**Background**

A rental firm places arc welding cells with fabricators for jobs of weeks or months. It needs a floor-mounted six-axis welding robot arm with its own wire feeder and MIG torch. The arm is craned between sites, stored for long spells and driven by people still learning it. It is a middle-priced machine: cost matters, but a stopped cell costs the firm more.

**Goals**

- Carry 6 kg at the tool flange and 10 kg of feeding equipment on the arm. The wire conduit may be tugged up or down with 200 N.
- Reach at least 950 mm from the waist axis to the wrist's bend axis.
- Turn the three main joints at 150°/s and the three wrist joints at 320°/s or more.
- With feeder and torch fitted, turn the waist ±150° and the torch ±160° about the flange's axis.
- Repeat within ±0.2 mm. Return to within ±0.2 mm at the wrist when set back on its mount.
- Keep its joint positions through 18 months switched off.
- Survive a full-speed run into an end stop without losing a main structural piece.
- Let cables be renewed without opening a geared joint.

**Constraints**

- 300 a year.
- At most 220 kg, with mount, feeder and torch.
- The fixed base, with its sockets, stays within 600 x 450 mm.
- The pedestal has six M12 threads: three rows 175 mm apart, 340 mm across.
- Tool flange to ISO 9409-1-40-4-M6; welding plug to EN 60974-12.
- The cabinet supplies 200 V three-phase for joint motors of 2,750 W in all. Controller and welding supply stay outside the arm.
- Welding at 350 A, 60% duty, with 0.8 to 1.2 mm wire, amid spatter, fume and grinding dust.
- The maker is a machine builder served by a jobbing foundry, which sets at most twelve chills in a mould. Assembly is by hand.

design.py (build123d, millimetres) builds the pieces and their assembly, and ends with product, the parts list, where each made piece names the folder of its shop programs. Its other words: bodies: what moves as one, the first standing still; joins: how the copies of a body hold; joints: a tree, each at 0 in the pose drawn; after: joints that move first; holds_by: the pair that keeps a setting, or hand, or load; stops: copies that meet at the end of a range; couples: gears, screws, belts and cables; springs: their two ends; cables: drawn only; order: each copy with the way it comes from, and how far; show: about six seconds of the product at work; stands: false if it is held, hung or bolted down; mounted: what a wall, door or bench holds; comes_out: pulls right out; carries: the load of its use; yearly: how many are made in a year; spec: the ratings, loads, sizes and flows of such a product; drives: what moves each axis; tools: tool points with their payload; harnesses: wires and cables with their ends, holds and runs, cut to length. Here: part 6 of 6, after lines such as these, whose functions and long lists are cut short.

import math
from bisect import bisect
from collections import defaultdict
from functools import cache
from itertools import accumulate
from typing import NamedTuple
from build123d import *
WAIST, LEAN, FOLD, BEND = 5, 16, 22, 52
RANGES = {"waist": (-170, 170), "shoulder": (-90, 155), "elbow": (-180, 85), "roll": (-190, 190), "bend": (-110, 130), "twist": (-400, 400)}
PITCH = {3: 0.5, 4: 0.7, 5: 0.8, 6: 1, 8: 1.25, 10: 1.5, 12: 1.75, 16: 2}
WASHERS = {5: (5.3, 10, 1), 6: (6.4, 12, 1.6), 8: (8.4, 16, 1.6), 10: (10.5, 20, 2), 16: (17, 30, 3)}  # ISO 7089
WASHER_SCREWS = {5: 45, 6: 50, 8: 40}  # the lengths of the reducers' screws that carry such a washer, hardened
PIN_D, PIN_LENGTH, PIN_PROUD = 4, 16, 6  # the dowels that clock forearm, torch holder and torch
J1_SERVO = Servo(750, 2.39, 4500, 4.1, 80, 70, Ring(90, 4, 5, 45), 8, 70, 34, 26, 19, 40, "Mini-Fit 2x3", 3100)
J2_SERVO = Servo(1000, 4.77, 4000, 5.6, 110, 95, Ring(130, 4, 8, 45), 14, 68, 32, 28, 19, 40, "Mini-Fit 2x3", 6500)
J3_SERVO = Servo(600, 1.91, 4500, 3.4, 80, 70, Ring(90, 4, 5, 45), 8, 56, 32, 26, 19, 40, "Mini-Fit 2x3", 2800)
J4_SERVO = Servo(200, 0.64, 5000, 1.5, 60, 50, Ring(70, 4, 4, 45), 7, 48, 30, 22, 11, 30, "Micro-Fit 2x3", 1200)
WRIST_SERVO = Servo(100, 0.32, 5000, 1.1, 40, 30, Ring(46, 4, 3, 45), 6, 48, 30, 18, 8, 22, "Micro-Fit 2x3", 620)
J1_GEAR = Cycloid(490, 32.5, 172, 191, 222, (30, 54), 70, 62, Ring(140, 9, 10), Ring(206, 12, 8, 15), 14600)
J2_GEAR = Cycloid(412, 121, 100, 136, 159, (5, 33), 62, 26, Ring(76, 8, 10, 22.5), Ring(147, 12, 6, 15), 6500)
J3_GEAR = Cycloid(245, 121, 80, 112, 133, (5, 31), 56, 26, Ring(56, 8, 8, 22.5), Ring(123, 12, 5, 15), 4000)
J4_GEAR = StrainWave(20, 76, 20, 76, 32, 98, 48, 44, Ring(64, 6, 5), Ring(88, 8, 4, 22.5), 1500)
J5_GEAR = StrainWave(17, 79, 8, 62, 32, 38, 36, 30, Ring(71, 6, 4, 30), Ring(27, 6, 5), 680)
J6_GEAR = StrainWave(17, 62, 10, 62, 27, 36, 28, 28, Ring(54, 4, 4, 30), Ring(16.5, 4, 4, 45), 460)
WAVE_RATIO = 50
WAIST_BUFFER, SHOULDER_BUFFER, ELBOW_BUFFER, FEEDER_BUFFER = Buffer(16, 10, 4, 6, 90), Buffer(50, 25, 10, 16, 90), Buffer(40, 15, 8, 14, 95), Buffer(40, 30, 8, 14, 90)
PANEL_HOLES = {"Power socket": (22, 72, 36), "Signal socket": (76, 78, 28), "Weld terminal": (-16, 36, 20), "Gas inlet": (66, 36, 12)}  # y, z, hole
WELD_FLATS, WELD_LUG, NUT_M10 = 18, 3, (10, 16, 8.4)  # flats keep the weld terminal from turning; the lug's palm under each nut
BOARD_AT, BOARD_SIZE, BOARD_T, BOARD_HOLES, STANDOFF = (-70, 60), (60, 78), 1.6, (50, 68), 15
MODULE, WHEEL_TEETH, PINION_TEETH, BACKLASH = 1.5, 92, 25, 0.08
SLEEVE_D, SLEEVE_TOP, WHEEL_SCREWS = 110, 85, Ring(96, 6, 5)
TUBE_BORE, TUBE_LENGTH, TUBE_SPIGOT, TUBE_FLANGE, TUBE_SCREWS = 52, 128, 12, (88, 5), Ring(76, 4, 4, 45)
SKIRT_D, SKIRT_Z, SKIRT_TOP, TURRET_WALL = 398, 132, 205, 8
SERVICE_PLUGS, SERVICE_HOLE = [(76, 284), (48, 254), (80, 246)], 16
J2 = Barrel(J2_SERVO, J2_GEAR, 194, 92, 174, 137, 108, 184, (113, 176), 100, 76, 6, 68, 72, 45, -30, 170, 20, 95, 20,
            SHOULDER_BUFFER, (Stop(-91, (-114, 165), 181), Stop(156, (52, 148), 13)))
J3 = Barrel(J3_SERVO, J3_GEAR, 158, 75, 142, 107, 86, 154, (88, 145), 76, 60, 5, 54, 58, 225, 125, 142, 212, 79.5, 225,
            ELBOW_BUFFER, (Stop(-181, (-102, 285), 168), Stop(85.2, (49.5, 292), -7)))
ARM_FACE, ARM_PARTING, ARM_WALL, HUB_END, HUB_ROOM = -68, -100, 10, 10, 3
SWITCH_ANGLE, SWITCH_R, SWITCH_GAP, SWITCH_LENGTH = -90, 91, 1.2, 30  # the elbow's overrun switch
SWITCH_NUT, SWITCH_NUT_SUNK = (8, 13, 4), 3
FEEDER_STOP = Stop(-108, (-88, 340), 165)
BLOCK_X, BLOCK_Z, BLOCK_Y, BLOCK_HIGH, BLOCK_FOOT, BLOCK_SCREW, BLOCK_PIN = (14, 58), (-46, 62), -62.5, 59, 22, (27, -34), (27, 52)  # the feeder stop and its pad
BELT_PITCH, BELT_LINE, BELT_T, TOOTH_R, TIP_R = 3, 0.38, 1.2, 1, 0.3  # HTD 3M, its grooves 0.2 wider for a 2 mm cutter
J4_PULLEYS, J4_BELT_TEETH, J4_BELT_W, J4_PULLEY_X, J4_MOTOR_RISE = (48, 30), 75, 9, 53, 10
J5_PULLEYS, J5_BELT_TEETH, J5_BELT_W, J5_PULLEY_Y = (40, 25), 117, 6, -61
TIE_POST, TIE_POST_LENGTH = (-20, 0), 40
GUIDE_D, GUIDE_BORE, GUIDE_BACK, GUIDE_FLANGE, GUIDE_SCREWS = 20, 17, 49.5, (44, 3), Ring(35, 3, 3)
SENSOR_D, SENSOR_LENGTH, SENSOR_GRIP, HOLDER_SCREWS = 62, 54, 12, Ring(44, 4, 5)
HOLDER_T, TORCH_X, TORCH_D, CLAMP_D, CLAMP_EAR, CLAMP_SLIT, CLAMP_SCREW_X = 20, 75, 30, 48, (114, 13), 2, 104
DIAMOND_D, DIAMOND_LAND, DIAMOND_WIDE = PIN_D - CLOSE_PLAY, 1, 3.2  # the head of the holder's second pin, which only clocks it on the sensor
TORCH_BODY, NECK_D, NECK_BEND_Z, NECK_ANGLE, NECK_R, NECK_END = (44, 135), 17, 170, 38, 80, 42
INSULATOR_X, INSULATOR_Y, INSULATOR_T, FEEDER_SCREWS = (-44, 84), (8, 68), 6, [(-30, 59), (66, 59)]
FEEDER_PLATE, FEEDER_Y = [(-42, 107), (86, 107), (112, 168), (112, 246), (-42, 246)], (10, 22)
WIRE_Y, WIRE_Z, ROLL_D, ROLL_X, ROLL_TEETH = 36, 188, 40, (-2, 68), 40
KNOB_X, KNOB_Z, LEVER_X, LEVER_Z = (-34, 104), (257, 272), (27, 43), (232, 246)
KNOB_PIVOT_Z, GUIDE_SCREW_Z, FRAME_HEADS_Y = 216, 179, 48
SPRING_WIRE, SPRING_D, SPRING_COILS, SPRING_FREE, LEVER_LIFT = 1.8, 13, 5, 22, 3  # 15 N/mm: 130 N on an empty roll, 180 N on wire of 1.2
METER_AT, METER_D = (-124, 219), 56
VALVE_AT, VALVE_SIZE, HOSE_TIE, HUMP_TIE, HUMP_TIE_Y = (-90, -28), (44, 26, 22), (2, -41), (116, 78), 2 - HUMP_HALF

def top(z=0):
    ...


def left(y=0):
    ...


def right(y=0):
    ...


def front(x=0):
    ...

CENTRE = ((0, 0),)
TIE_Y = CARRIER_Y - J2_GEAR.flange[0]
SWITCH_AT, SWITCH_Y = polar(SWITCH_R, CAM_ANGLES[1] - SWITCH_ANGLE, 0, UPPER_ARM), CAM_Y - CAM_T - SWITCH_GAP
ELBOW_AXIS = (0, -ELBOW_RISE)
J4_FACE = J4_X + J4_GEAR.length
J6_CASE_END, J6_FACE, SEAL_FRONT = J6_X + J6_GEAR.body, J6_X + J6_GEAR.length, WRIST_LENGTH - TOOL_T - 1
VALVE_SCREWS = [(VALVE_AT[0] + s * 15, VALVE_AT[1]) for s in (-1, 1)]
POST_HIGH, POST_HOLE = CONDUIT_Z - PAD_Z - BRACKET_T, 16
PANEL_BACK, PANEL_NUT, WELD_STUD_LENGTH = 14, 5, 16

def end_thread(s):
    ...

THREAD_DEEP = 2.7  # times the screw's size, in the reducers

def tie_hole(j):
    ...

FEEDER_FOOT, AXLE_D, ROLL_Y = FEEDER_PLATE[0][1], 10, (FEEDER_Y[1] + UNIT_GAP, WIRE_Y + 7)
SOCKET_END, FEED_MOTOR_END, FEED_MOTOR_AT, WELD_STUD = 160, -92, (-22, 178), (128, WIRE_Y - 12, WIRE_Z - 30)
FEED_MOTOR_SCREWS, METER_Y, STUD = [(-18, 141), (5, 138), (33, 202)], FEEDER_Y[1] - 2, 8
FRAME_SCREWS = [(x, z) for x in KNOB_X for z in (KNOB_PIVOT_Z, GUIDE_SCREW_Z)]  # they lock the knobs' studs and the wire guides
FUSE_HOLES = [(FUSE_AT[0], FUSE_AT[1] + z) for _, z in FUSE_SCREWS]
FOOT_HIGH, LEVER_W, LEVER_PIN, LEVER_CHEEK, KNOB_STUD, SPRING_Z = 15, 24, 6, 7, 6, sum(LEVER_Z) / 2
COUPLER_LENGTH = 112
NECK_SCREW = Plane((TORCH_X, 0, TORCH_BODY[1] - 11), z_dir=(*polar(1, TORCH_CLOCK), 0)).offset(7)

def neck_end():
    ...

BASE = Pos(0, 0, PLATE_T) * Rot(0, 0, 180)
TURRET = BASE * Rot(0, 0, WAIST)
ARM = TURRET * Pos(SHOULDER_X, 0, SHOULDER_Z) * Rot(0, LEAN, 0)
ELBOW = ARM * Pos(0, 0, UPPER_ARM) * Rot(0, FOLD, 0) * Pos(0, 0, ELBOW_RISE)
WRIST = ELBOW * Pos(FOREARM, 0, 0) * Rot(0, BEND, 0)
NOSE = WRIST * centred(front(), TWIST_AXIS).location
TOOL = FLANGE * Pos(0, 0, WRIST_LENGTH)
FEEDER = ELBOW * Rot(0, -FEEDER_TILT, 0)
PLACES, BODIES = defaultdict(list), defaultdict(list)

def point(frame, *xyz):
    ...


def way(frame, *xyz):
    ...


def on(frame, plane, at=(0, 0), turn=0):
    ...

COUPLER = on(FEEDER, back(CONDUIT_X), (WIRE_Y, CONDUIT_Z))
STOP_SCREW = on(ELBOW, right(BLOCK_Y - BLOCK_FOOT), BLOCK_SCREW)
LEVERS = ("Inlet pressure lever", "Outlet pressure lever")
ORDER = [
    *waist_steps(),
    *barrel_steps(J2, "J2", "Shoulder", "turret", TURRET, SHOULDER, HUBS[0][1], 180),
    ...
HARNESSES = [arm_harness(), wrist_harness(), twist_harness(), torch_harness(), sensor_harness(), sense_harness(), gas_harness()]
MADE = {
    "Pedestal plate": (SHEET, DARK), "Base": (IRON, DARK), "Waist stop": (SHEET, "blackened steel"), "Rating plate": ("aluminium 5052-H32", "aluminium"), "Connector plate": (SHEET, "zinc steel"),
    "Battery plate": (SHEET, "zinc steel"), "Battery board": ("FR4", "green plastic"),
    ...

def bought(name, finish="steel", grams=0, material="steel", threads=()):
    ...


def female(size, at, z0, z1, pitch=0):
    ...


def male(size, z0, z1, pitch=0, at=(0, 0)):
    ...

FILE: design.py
def thread(is_male, size, start, along, pitch=0):
    return [{"male": is_male, "d": size, "pitch": pitch or PITCH[size], "from": list(start), "to": list(Vector(start) + Vector(along))}]


def ring_threads(ring, z, into):
    return female(ring.size, ring.at(), z, z + into * THREAD_DEEP * ring.size)


def servo_pieces(name, s):
    sold = f"AC servo motor 200 V {s.watts} W, {s.torque} N m, to {s.top_rpm} rpm, flange {s.square}, with sealed shaft, 24 V brake and 17-bit absolute encoder"
    return {f"{name} stator": bought(sold, "black paint", 0.52 * s.grams), f"{name} rotor": bought(sold, "steel", 0.22 * s.grams, threads=female(end_thread(s), CENTRE, -s.shaft, 16 - s.shaft)),
            f"{name} brake": bought(sold, "#26262a paint", 0.21 * s.grams), f"{name} encoder": bought(sold, "black plastic", 0.05 * s.grams, "PBT-GF30")}


def cycloid_pieces(axis, g, j=None):
    sold = f"cycloidal reducer {g.rated} N m, {g.ratio}:1, with angular-contact main bearings and output seal"
    case = female(g.case_screws.size, g.case_screws.at(), g.flange[1], g.flange[1] - 3 * g.case_screws.size) + female(4, [tie_hole(j)], g.flange[0], g.flange[0] + 8) if j else ()
    carrier = ring_threads(g.carrier_screws, 0, 1) + ([] if j else ring_threads(TUBE_SCREWS, 0, 1))
    sleeve = () if j else female(5, WHEEL_SCREWS.at(), SLEEVE_TOP, g.length + 2)
    return {f"{axis} reducer case": bought(sold, "blackened steel", 0.45 * g.grams, threads=case), f"{axis} reducer carrier": bought(sold, "steel", 0.46 * g.grams, threads=carrier),
            f"{axis} reducer input {'gear' if j else 'sleeve'}": bought(sold, "steel", 0.09 * g.grams, threads=sleeve)}


def wave_pieces(axis, g, kind):
    sold = f"strain wave reducer size {g.size}, {WAVE_RATIO}:1, {kind}, with crossed roller bearing"
    case, output = (ring_threads(g.case_screws, 0, 1), GUIDE_SCREWS) if g is J4_GEAR else ((), g.output_screws)
    return {f"{axis} reducer circular spline": bought(sold, "steel", 0.5 * g.grams, threads=case),
            f"{axis} reducer flexspline": bought(sold, "blackened steel", 0.33 * g.grams, threads=ring_threads(output, g.length, -1)), f"{axis} reducer wave generator": bought(sold, "steel", 0.17 * g.grams)}


def rubber(name, compound="rubber NBR"):
    return bought(name, "black rubber", material=compound)


STANDARDS = {"Screw": "ISO4762", "Button screw": "ISO7380", "Sunk screw": "ISO10642", "Set screw": "ISO4026", "Washer": "ISO7089", "Nut": "ISO4032", "Dowel": "ISO2338"}
FEEDER_UNIT, TORCH_UNIT = "four-roll wire feeder with 24 V 65 W gear motor and wire meter, for wire 0.8 to 1.2", "air-cooled robot MIG torch 350 A"
PANEL_PARTS = {"Power socket": ("circular panel socket, 48 contacts, 250 V 10 A", "aluminium", 160), "Signal socket": ("circular panel socket, 55 contacts, screened", "aluminium", 90),
               "Gas inlet": ("bulkhead hose fitting 6 mm, M12", "brass", 25)}
WELD_PLUG = "shrouded welding panel plug EN 60974-12, 50-70 mm2, 400 A, with stud M10"
METER_STUD, SOCKET_STUD = (8, (METER_AT[0], METER_Y, METER_AT[1]), (0, -STUD, 0)), (12, (FEEDER_PLATE[3][0], WIRE_Y, WIRE_Z), (-STUD, 0, 0), 1)
NOZZLE_THREAD = NECK_D, neck_end().origin, neck_end().z_dir * 14, 1
BOUGHT = {
    **{name: {"bought": f"{STANDARDS[kind]} {size}"} for name in PLACES for kind, _, size in [name.rpartition(" ")] if kind in STANDARDS},
    **{name: rubber(f"{name} NBR") for name in PLACES if name.startswith("O-ring")},
    **servo_pieces("J1 motor", J1_SERVO), **servo_pieces("J2 motor", J2_SERVO), **servo_pieces("J3 motor", J3_SERVO), **servo_pieces("J4 motor", J4_SERVO), **servo_pieces("Wrist motor", WRIST_SERVO),
    **cycloid_pieces("J1", J1_GEAR), **cycloid_pieces("J2", J2_GEAR, J2), **cycloid_pieces("J3", J3_GEAR, J3),
    **wave_pieces("J4", J4_GEAR, "hollow shaft"), **wave_pieces("J5", J5_GEAR, "input shaft"), **wave_pieces("J6", J6_GEAR, "flat"),
    **{f"{name} {ring} ring": sold for ring in ("inner", "outer") for name, sold in
       (("Centre gear bearing", bought("ball bearing 6814, 70x90x10")), ("Input bearing", {"bought": "BEARING 6805"}),
        ("Guide bearing", bought("sealed ball bearing 6804-2RS, 20x32x7, greased for life")), ("Pivot bearing", bought("sealed ball bearing 6805-2RS, 25x37x7, greased for life")))},
    **{f"Washer screw M{size}": bought(f"cap screw M{size}x{length}, class 12.9, with captive hardened washer, 300 HV", "blackened steel", threads=male(size, 0, WASHERS[size][2] - length))
       for size, length in WASHER_SCREWS.items()},
    "Cable tube seal": rubber("shaft seal 58x72x8"), "Input seal": rubber("shaft seal 25x35x7"), "Pivot seal": rubber("shaft seal 28x37x4"), "Flange seal": rubber("shaft seal 30x42x7"),
    "Roll belt": rubber(f"toothed belt HTD {J4_BELT_TEETH * BELT_PITCH}-3M-{J4_BELT_W}", "rubber CR"), "Bend belt": rubber(f"toothed belt HTD {J5_BELT_TEETH * BELT_PITCH}-3M-{J5_BELT_W}", "rubber CR"),
    "Circlip": {**bought("circlip DIN 471 20x1.2", "blackened steel", material="spring steel"), "flexible": True},
    "Insulating bush": bought("insulating shoulder bush for M6", "black plastic", material="PA6-GF30"),
    "Lead grommet": rubber("sleeve grommet 16"), "Weld lead grommet": rubber("sleeve grommet 25"), "Services grommet": rubber("sleeve grommet 20"), "Blanking plug": bought("blanking plug 16", "#b9b7a8 rubber", material="rubber EPDM"),
    "Earth stud": {"bought": "ISO4762 M5x16"}, "Earth lock washer": bought("serrated lock washer DIN 6798 A5.3", "zinc steel"),
    "Diamond pin": bought(f"diamond locating pin, hardened and ground, shank {PIN_D} p6 x {PIN_LENGTH - PIN_PROUD}, head {DIAMOND_D} x {PIN_PROUD}"),
    "Lid screw": {"bought": "TAPPING 2.9x9.5"}, "End washer": bought("shaft end washer 6.6x24x2"),
    "Grease plug": bought("screw plug DIN 908 M10x1 with seal", "zinc steel", threads=male(10, 0, -8, 1)),
    "Lifting eye": bought("lifting eye bolt DIN 580 M12", "zinc steel", threads=male(12, 0, -20.5)),
    **{name: bought(f"urethane buffer {b.d}x{b.high}, {b.shore} Shore A, on a steel disc with stud M{b.stud}", "#d9d2b8 plastic", grams, threads=male(b.stud, 0, -b.stud_length))
       for name, b, grams in (("Waist buffer", WAIST_BUFFER, 5), ("Shoulder buffer", SHOULDER_BUFFER, 95), ("Elbow buffer", ELBOW_BUFFER, 45), ("Feeder buffer", FEEDER_BUFFER, 68))},
    "Overrun switch": bought("inductive proximity switch M8x1, 24 V, opening, range 2 mm, with lead", "nickel", 12, "brass", male(8, 0, -SWITCH_LENGTH, 1)), "Feeder stop screw": {"bought": "ISO4762 M10x40"},
    "Switch nut": bought("lock nut M8x1", "nickel", material="brass", threads=female(8, CENTRE, 0, SWITCH_NUT[2], 1)),
    "Tie mount": bought("screw-down cable tie mount 20x12, heat-stabilised to 125 C", "black plastic", material="PA6-GF30"),
    "Standoff": bought(f"hexagon standoff M3x{STANDOFF}", "brass", material="brass", threads=female(3, CENTRE, 0, STANDOFF)),
    "Tie post": bought(f"hexagon standoff M4x{TIE_POST_LENGTH} with stud", "zinc steel", threads=male(4, 0, -5)),
    **{name: bought(sold, finish, grams, "brass", male(PANEL_HOLES[name][2], 0, -PANEL_BACK, 1.5)) for name, (sold, finish, grams) in PANEL_PARTS.items()},
    "Weld terminal": bought(WELD_PLUG, "brass", 70, "brass", male(NUT_M10[0], -PANEL_BACK, -PANEL_BACK - WELD_STUD_LENGTH)),
    "Terminal shroud": bought(WELD_PLUG, "black plastic", 20, "PA6-GF30", male(PANEL_HOLES["Weld terminal"][2], 0, -PANEL_BACK, 1.5)),
    "Sensor socket": bought("insulated surface socket M8, 3 poles, with screw terminals", "black plastic", 10, "PA6-GF30"),
    "Fuse holder": bought("closed fuse holder with screw terminals and ceramic fuse 6.3x32, 0.5 A, breaking 10 kA at 250 V DC", "black plastic", 15, "PA6-GF30"),
    **{f"Lock nut M{d}": bought(f"lock nut M{d}x1.5", "nickel", material="brass", threads=female(d, CENTRE, 0, PANEL_NUT, 1.5)) for d in (12, 16, 20, 28, 36)},
    "Feeder frame": bought(FEEDER_UNIT, "#ddd6c6 paint", 1090, "aluminium", female(6, FEEDER_SCREWS, FEEDER_FOOT, FEEDER_FOOT + FOOT_HIGH) + thread(False, *METER_STUD) + thread(False, *SOCKET_STUD)
                           + [t for x in KNOB_X for t in thread(True, KNOB_STUD, (x, WIRE_Y, SPRING_Z), (0, 0, KNOB_Z[0] + STUD - SPRING_Z))]
                           + [t for x, z in FRAME_SCREWS for t in thread(False, 5, (x, FRAME_HEADS_Y, z), (0, -12, 0))]
                           + [t for x, z in FUSE_HOLES for t in thread(False, 3, (x, FEEDER_Y[0], z), (0, STUD, 0))]),
    "Feeder motor": bought(FEEDER_UNIT, "black paint", 1200, threads=[t for x, z in FEED_MOTOR_SCREWS for t in thread(False, 5, (x, FEEDER_Y[0], z), (0, -13, 0))]),
    "Wire meter": bought(FEEDER_UNIT, "#3c3c3c plastic", 120, "PA6", thread(True, *METER_STUD)), "Feeder knob": bought(FEEDER_UNIT, "black plastic", 12, "PA6", female(KNOB_STUD, CENTRE, SPRING_Z + LEVER_LIFT - KNOB_Z[0], STUD + 4)),
    **{name: bought(FEEDER_UNIT, "#ddd6c6 paint", 80, "aluminium") for name in LEVERS},
    "Pressure spring": bought(f"compression spring, wire {SPRING_WIRE}, outer {SPRING_D}, free length {SPRING_FREE}, {SPRING_COILS} active coils, ends ground", material="spring steel"),
    "Torch socket": bought(FEEDER_UNIT, "brass", 300, "brass", thread(True, *SOCKET_STUD) + thread(False, 20, (SOCKET_END, WIRE_Y, WIRE_Z), (-14, 0, 0), 1.5)
                           + thread(True, NUT_M10[0], WELD_STUD, (0, WELD_STUD_LENGTH, 0))),
    "Feeder pinion": bought(FEEDER_UNIT, "steel", 90), "Feed roll": bought(FEEDER_UNIT, "steel", 180), "Pressure roll": bought(FEEDER_UNIT, "brass", 150),
    "Conduit coupling": bought("wire conduit quick coupling with insulating liner and wire cleaner, M16", "aluminium", 220, "aluminium", male(POST_HOLE, 0, -PANEL_BACK, 1.5)),
    "Gas valve": bought("shielding gas solenoid valve 24 V 4 W", "black plastic", 160, "brass", female(4, [(x - VALVE_AT[0], 0) for x, _ in VALVE_SCREWS], 0, 8)),
    "Collision sensor": bought("torch collision sensor, insulated, with opening contact 24 V", "aluminium", 450, "aluminium", ring_threads(HOLDER_SCREWS, SENSOR_LENGTH, -1)),
    "Torch plug": bought("torch cable power pin 350 A", "#cdbfae plastic", 260, "brass", male(20, 0, -13, 1.5)),
    "Torch body": bought(f"insulated body of {TORCH_UNIT}, with isolated terminals for two control cores", "#8c8072 paint", 330, "brass", female(14, [(TORCH_X, 0)], TORCH_BODY[1], TORCH_BODY[1] - 16, 1)
                         + thread(False, 6, NECK_SCREW.origin, NECK_SCREW.z_dir * 7.5)),
    "Neck screw": bought(f"insulated thumb screw M6x10 of {TORCH_UNIT}", "white plastic", 6, "brass", male(6, 10, 0)),
    "Torch neck": bought(f"swan neck of {TORCH_UNIT}, with diffuser and contact tip", "stainless steel", 240, "copper", male(14, TORCH_BODY[1], TORCH_BODY[1] - 14, 1, (TORCH_X, 0)) + thread(True, *NOZZLE_THREAD)),
    "Torch nozzle": bought("screw-on gas nozzle with insulator", "#2e2622 paint", 70, "copper", thread(False, *NOZZLE_THREAD)),
}


def hinge(name, parent, child, place, pose=None):
    travel = {"range": [end - pose for end in RANGES[name]]} if pose is not None else {}
    return {"name": name, "type": "hinge", "on": parent, "moves": child, "at": point(place), "axis": way(place), **travel}


def geared(follows, drive, ratio, first, second):
    return {"follows": follows, "drive": drive, "ratio": ratio, "between": [f"{first}-1", f"{second}-1"], "unit": True}


def drive(joint, motor, rated, peak, speed, copy=1):
    return {"joint": joint, "by": [f"{motor} stator-{copy}", f"{motor} rotor-{copy}"], "rated": rated, "peak": peak, "speed": speed, "brake": True}


FINE_THREADS = {"Upper arm": {"threads": thread(False, 8, (SWITCH_AT[0], ARM_FACE - SWITCH_NUT_SUNK, SWITCH_AT[1]), (0, -8, 0), 1)}}
STOP_OFF, STOP_SCREW_OUT = 120, 110 * 360  # the elbow has its whole rated range only with the feeder taken off and its stop unscrewed
LEVER_SWING = round(math.degrees(LEVER_LIFT / (LEVER_X[0] - KNOB_X[0] + KNOB_STUD / 2)), 1)
product = {
    "name": "Six-axis arc welding robot",
    "yearly": 300,
    "pieces": {**{name: {"folder": name.lower().replace(" ", "_"), "material": material, "finish": finish, **FINE_THREADS.get(name, {})} for name, (material, finish) in MADE.items()}, **BOUGHT},
    "bodies": dict(BODIES),
    # Dowels (m6) and rubber-cased seals bring their own oversize, and are drawn at the size of their holes
    "joins": [
        *[[f"Dowel 10x24-{k}", "Pedestal plate-1", "press"] for k in (1, 2)], ["Dowel 6x16-1", "Tool flange-1", "press"],
        ["Cable tube seal-1", "Turret-1", "press"], ["Input seal-1", "Turret-1", "press"], ["Input seal-2", "Elbow housing-1", "press"], ["Flange seal-1", "Wrist nose-1", "press"],
        ["Centre gear bearing inner ring-1", "Centre gear-1", "press"], ["Guide bearing outer ring-1", "Roll pulley-1", "press"], ["Pivot bearing outer ring-1", "Wrist body-1", "press"],
        ["Weld lead grommet-1", "Elbow housing-1", "press"], ["Services grommet-1", "Elbow housing-1", "press"],
        ["Lead grommet-1", "Shoulder flange-1", "press"], ["Lead grommet-2", "Elbow flange-1", "press"], ["Circlip-1", "Guide tube-1", "snap"],
        *[[f"Blanking plug-{k + 1}", "Service plate-1", "snap"] for k in range(len(SERVICE_PLUGS))],
        ["Torch body-1", "Torch holder-1", "clamp"], ["Pivot seal-1", "Wrist body-1", "press"], ["Dowel 10x24-3", "Feeder stop-1", "press"],
        *[[f"{piece}-{k}", casting, "press"] for k, casting in ((1, "Turret-1"), (2, "Elbow housing-1")) for piece in ("Input bearing outer ring", "Dowel 8x20")],
        *[[f"Dowel 6x20-{k}", "Upper arm-1", "press"] for k in (1, 2)],
        ["Dowel 3x10-1", "Tool flange-1", "press"], ["Dowel 4x16-1", "Wrist fork-1", "press"], *[[pin, "Torch holder-1", "press"] for pin in ("Dowel 4x16-2", "Dowel 4x16-3", "Diamond pin-1")],
        *[[f"{axis} {shaft}-1", f"Input coupling-{k}", "clamp"] for k, axis in ((1, "J2"), (2, "J3")) for shaft in ("motor rotor", "reducer input gear")],
        *[[f"{joint} {piece}-1", casting, "glue"] for joint, casting in (("Shoulder", "Turret-1"), ("Elbow", "Elbow housing-1")) for piece in ("wall liner", "tube liner", "dust ring")],
    ],

    "joints": [
        hinge("waist", "base", "turret", on(BASE, top(SKIRT_Z)), WAIST),
        hinge("shoulder", "turret", "upper arm", on(ARM, left(TIE_Y)), LEAN),
        hinge("elbow", "upper arm", "elbow housing", on(ELBOW, left(TIE_Y), ELBOW_AXIS), FOLD),
        {**hinge("stop screw", "elbow housing", "stop screw", STOP_SCREW), "type": "screw", "pitch": PITCH[10], "range": [0, STOP_SCREW_OUT], "comes_out": True},
        {**hinge("feeder stop", "elbow housing", "feeder stop", on(ELBOW, right(BLOCK_Y), BLOCK_PIN)), "type": "slide", "range": [0, STOP_OFF], "comes_out": True,
         "after": {"stop screw": STOP_SCREW_OUT}, "holds_by": ["Feeder stop screw-1", "Feeder stop-1"]},
        hinge("roll", "elbow housing", "forearm", on(ELBOW, front(J4_FACE)), 0),
        hinge("bend", "forearm", "wrist", on(WRIST, left()), BEND),
        hinge("twist", "wrist", "flange", on(NOSE, top(J6_FACE)), 0),
        hinge("centre gear", "turret", "centre gear", PLACES["Centre gear"][0]),
        hinge("J1 rotor", "turret", "J1 rotor", PLACES["J1 motor rotor"][0]),
        hinge("J2 rotor", "turret", "J2 rotor", PLACES["J2 motor rotor"][0]),
        hinge("J3 rotor", "elbow housing", "J3 rotor", PLACES["J3 motor rotor"][0]),
        hinge("J4 input", "elbow housing", "J4 input", PLACES["J4 reducer wave generator"][0]),
        hinge("J4 rotor", "elbow housing", "J4 rotor", PLACES["J4 motor rotor"][0]),
        hinge("J5 input", "forearm", "J5 input", PLACES["J5 reducer wave generator"][0]),
        hinge("J5 rotor", "forearm", "J5 rotor", PLACES["Wrist motor rotor"][0]),
        hinge("J6 rotor", "wrist", "J6 rotor", PLACES["J6 reducer wave generator"][0]),
        hinge("wire feed", "elbow housing", "feeder pinion", PLACES["Feeder pinion"][0]),
        *[hinge(f"feed roll {k + 1}", "elbow housing", f"feed roll {k + 1}", place) for k, place in enumerate(PLACES["Feed roll"])],
        *[{**hinge(f"pressure lever {k + 1}", "elbow housing", f"pressure lever {k + 1}", on(FEEDER, side(WIRE_Y), (LEVER_X[k], SPRING_Z))),
           "range": [0, LEVER_SWING], "holds_by": [f"Pressure spring-{k + 1}", f"{LEVERS[k]}-1"]} for k, side in enumerate((left, right))],
        *[hinge(f"pressure roll {k + 1}", f"pressure lever {k + 1}", f"pressure roll {k + 1}", place) for k, place in enumerate(PLACES["Pressure roll"])],
    ],
    "stops": [{"joint": "elbow", "at": FEEDER_STOP.angle - FOLD, "between": ["Feeder buffer-1", "Upper arm-1"]}],
    "springs": [{"copy": f"Pressure spring-{k + 1}", "from": ["elbow housing", point(FEEDER, x, WIRE_Y, KNOB_Z[0])], "to": [f"pressure lever {k + 1}", point(FEEDER, x, WIRE_Y, SPRING_Z)]}
                for k, x in enumerate(KNOB_X)],
    "couples": [
        geared("centre gear", "waist", J1_GEAR.ratio, "J1 reducer input sleeve", "J1 reducer carrier"),
        {"follows": "J1 rotor", "drive": "centre gear", "ratio": -WHEEL_TEETH / PINION_TEETH, "between": ["Pinion-1", "Centre gear-1"]},
        geared("J2 rotor", "shoulder", 1 - J2_GEAR.ratio, "J2 reducer input gear", "J2 reducer case"),
        geared("J3 rotor", "elbow", J3_GEAR.ratio - 1, "J3 reducer input gear", "J3 reducer case"),
        geared("J4 input", "roll", -WAVE_RATIO, "J4 reducer wave generator", "J4 reducer flexspline"),
        {"follows": "J4 rotor", "drive": "J4 input", "between": ["Roll motor pulley-1", "Roll pulley-1"], "belt": "Roll belt-1"},
        geared("J5 input", "bend", -WAVE_RATIO, "J5 reducer wave generator", "J5 reducer flexspline"),
        {"follows": "J5 rotor", "drive": "J5 input", "between": ["Bend motor pulley-1", "Bend pulley-1"], "belt": "Bend belt-1"},
        geared("J6 rotor", "twist", -WAVE_RATIO, "J6 reducer wave generator", "J6 reducer flexspline"),
        *[{"follows": f"feed roll {k}", "drive": "wire feed", "ratio": -1, "between": [f"Feed roll-{k}", "Feeder pinion-1"]} for k in (1, 2)],
        *[{"follows": f"pressure roll {k}", "drive": f"feed roll {k}", "between": [f"Pressure roll-{k}", f"Feed roll-{k}"], "friction": True} for k in (1, 2)],
    ],
    # The motor's torque x the ratio x 0.8, or the reducer's own rating where that is less.
    "drives": [drive("waist", "J1 motor", 228, 685, 170), drive("shoulder", "J2 motor", 412, 1029, 190), drive("elbow", "J3 motor", 183, 550, 190),
               drive("roll", "J4 motor", 33, 73, 370), drive("bend", "Wrist motor", 20, 44, 375), drive("twist", "Wrist motor", 11, 23, 600, 2),
               {"joint": "wire feed", "by": ["Feeder motor-1", "Feeder pinion-1"], "rated": 3, "peak": 6, "speed": 950}],
    "tools": [{"on": "Tool flange-1", "at": point(TOOL), "payload_kg": 6}],
    "harnesses": HARNESSES,
    "cables": [{"d": 13, "finish": "#1c2a52 plastic", "through": [["elbow housing", point(COUPLER, 0, 0, COUPLER_LENGTH), way(COUPLER)],
                                                                   *[["base", point(TURRET, x, WIRE_Y, z), way(TURRET, -1, 0, rise)] for x, z, rise in ((-150, 1178, -0.1), (-314, 1205, 0.4))]]}],
    "order": ORDER,
    "show": [{"move": {"waist": 40, "shoulder": -25, "elbow": -25, "bend": -30}, "seconds": 1.2},
             {"move": {"waist": 22, "shoulder": 22, "elbow": -28, "roll": 25, "bend": 10, "twist": -40}, "seconds": 1.2},
             {"move": {"waist": -28, "shoulder": 22, "elbow": -28, "roll": -25, "bend": 10, "twist": 30, "wire feed": 1440}, "seconds": 2.6, "steady": True},
             {"move": {"waist": -45, "shoulder": -30, "elbow": -40, "roll": 0, "bend": -115, "twist": 0}, "seconds": 1.2},
             {"move": {"waist": 0, "shoulder": 0, "elbow": 0, "bend": 0}, "seconds": 1.2}],
    "carries": [{"on": ["Tool flange-1"], "newtons": 60}, {"on": ["Feeder bracket-1"], "newtons": 100}],
    "stands": False,
    "mounted": ["Pedestal plate-1"],
    "spec": {"grams": 193000, "volts": 200, "watts": 2750, "mates": [["Tool flange-1", "PCD 40"]],
             "loads": [{"on": "Conduit coupling-1", "newtons": 200, "way": way(FEEDER, 0, 0, side), "at": point(COUPLER, 0, 0, COUPLER_LENGTH)} for side in (-1, 1)]},
}
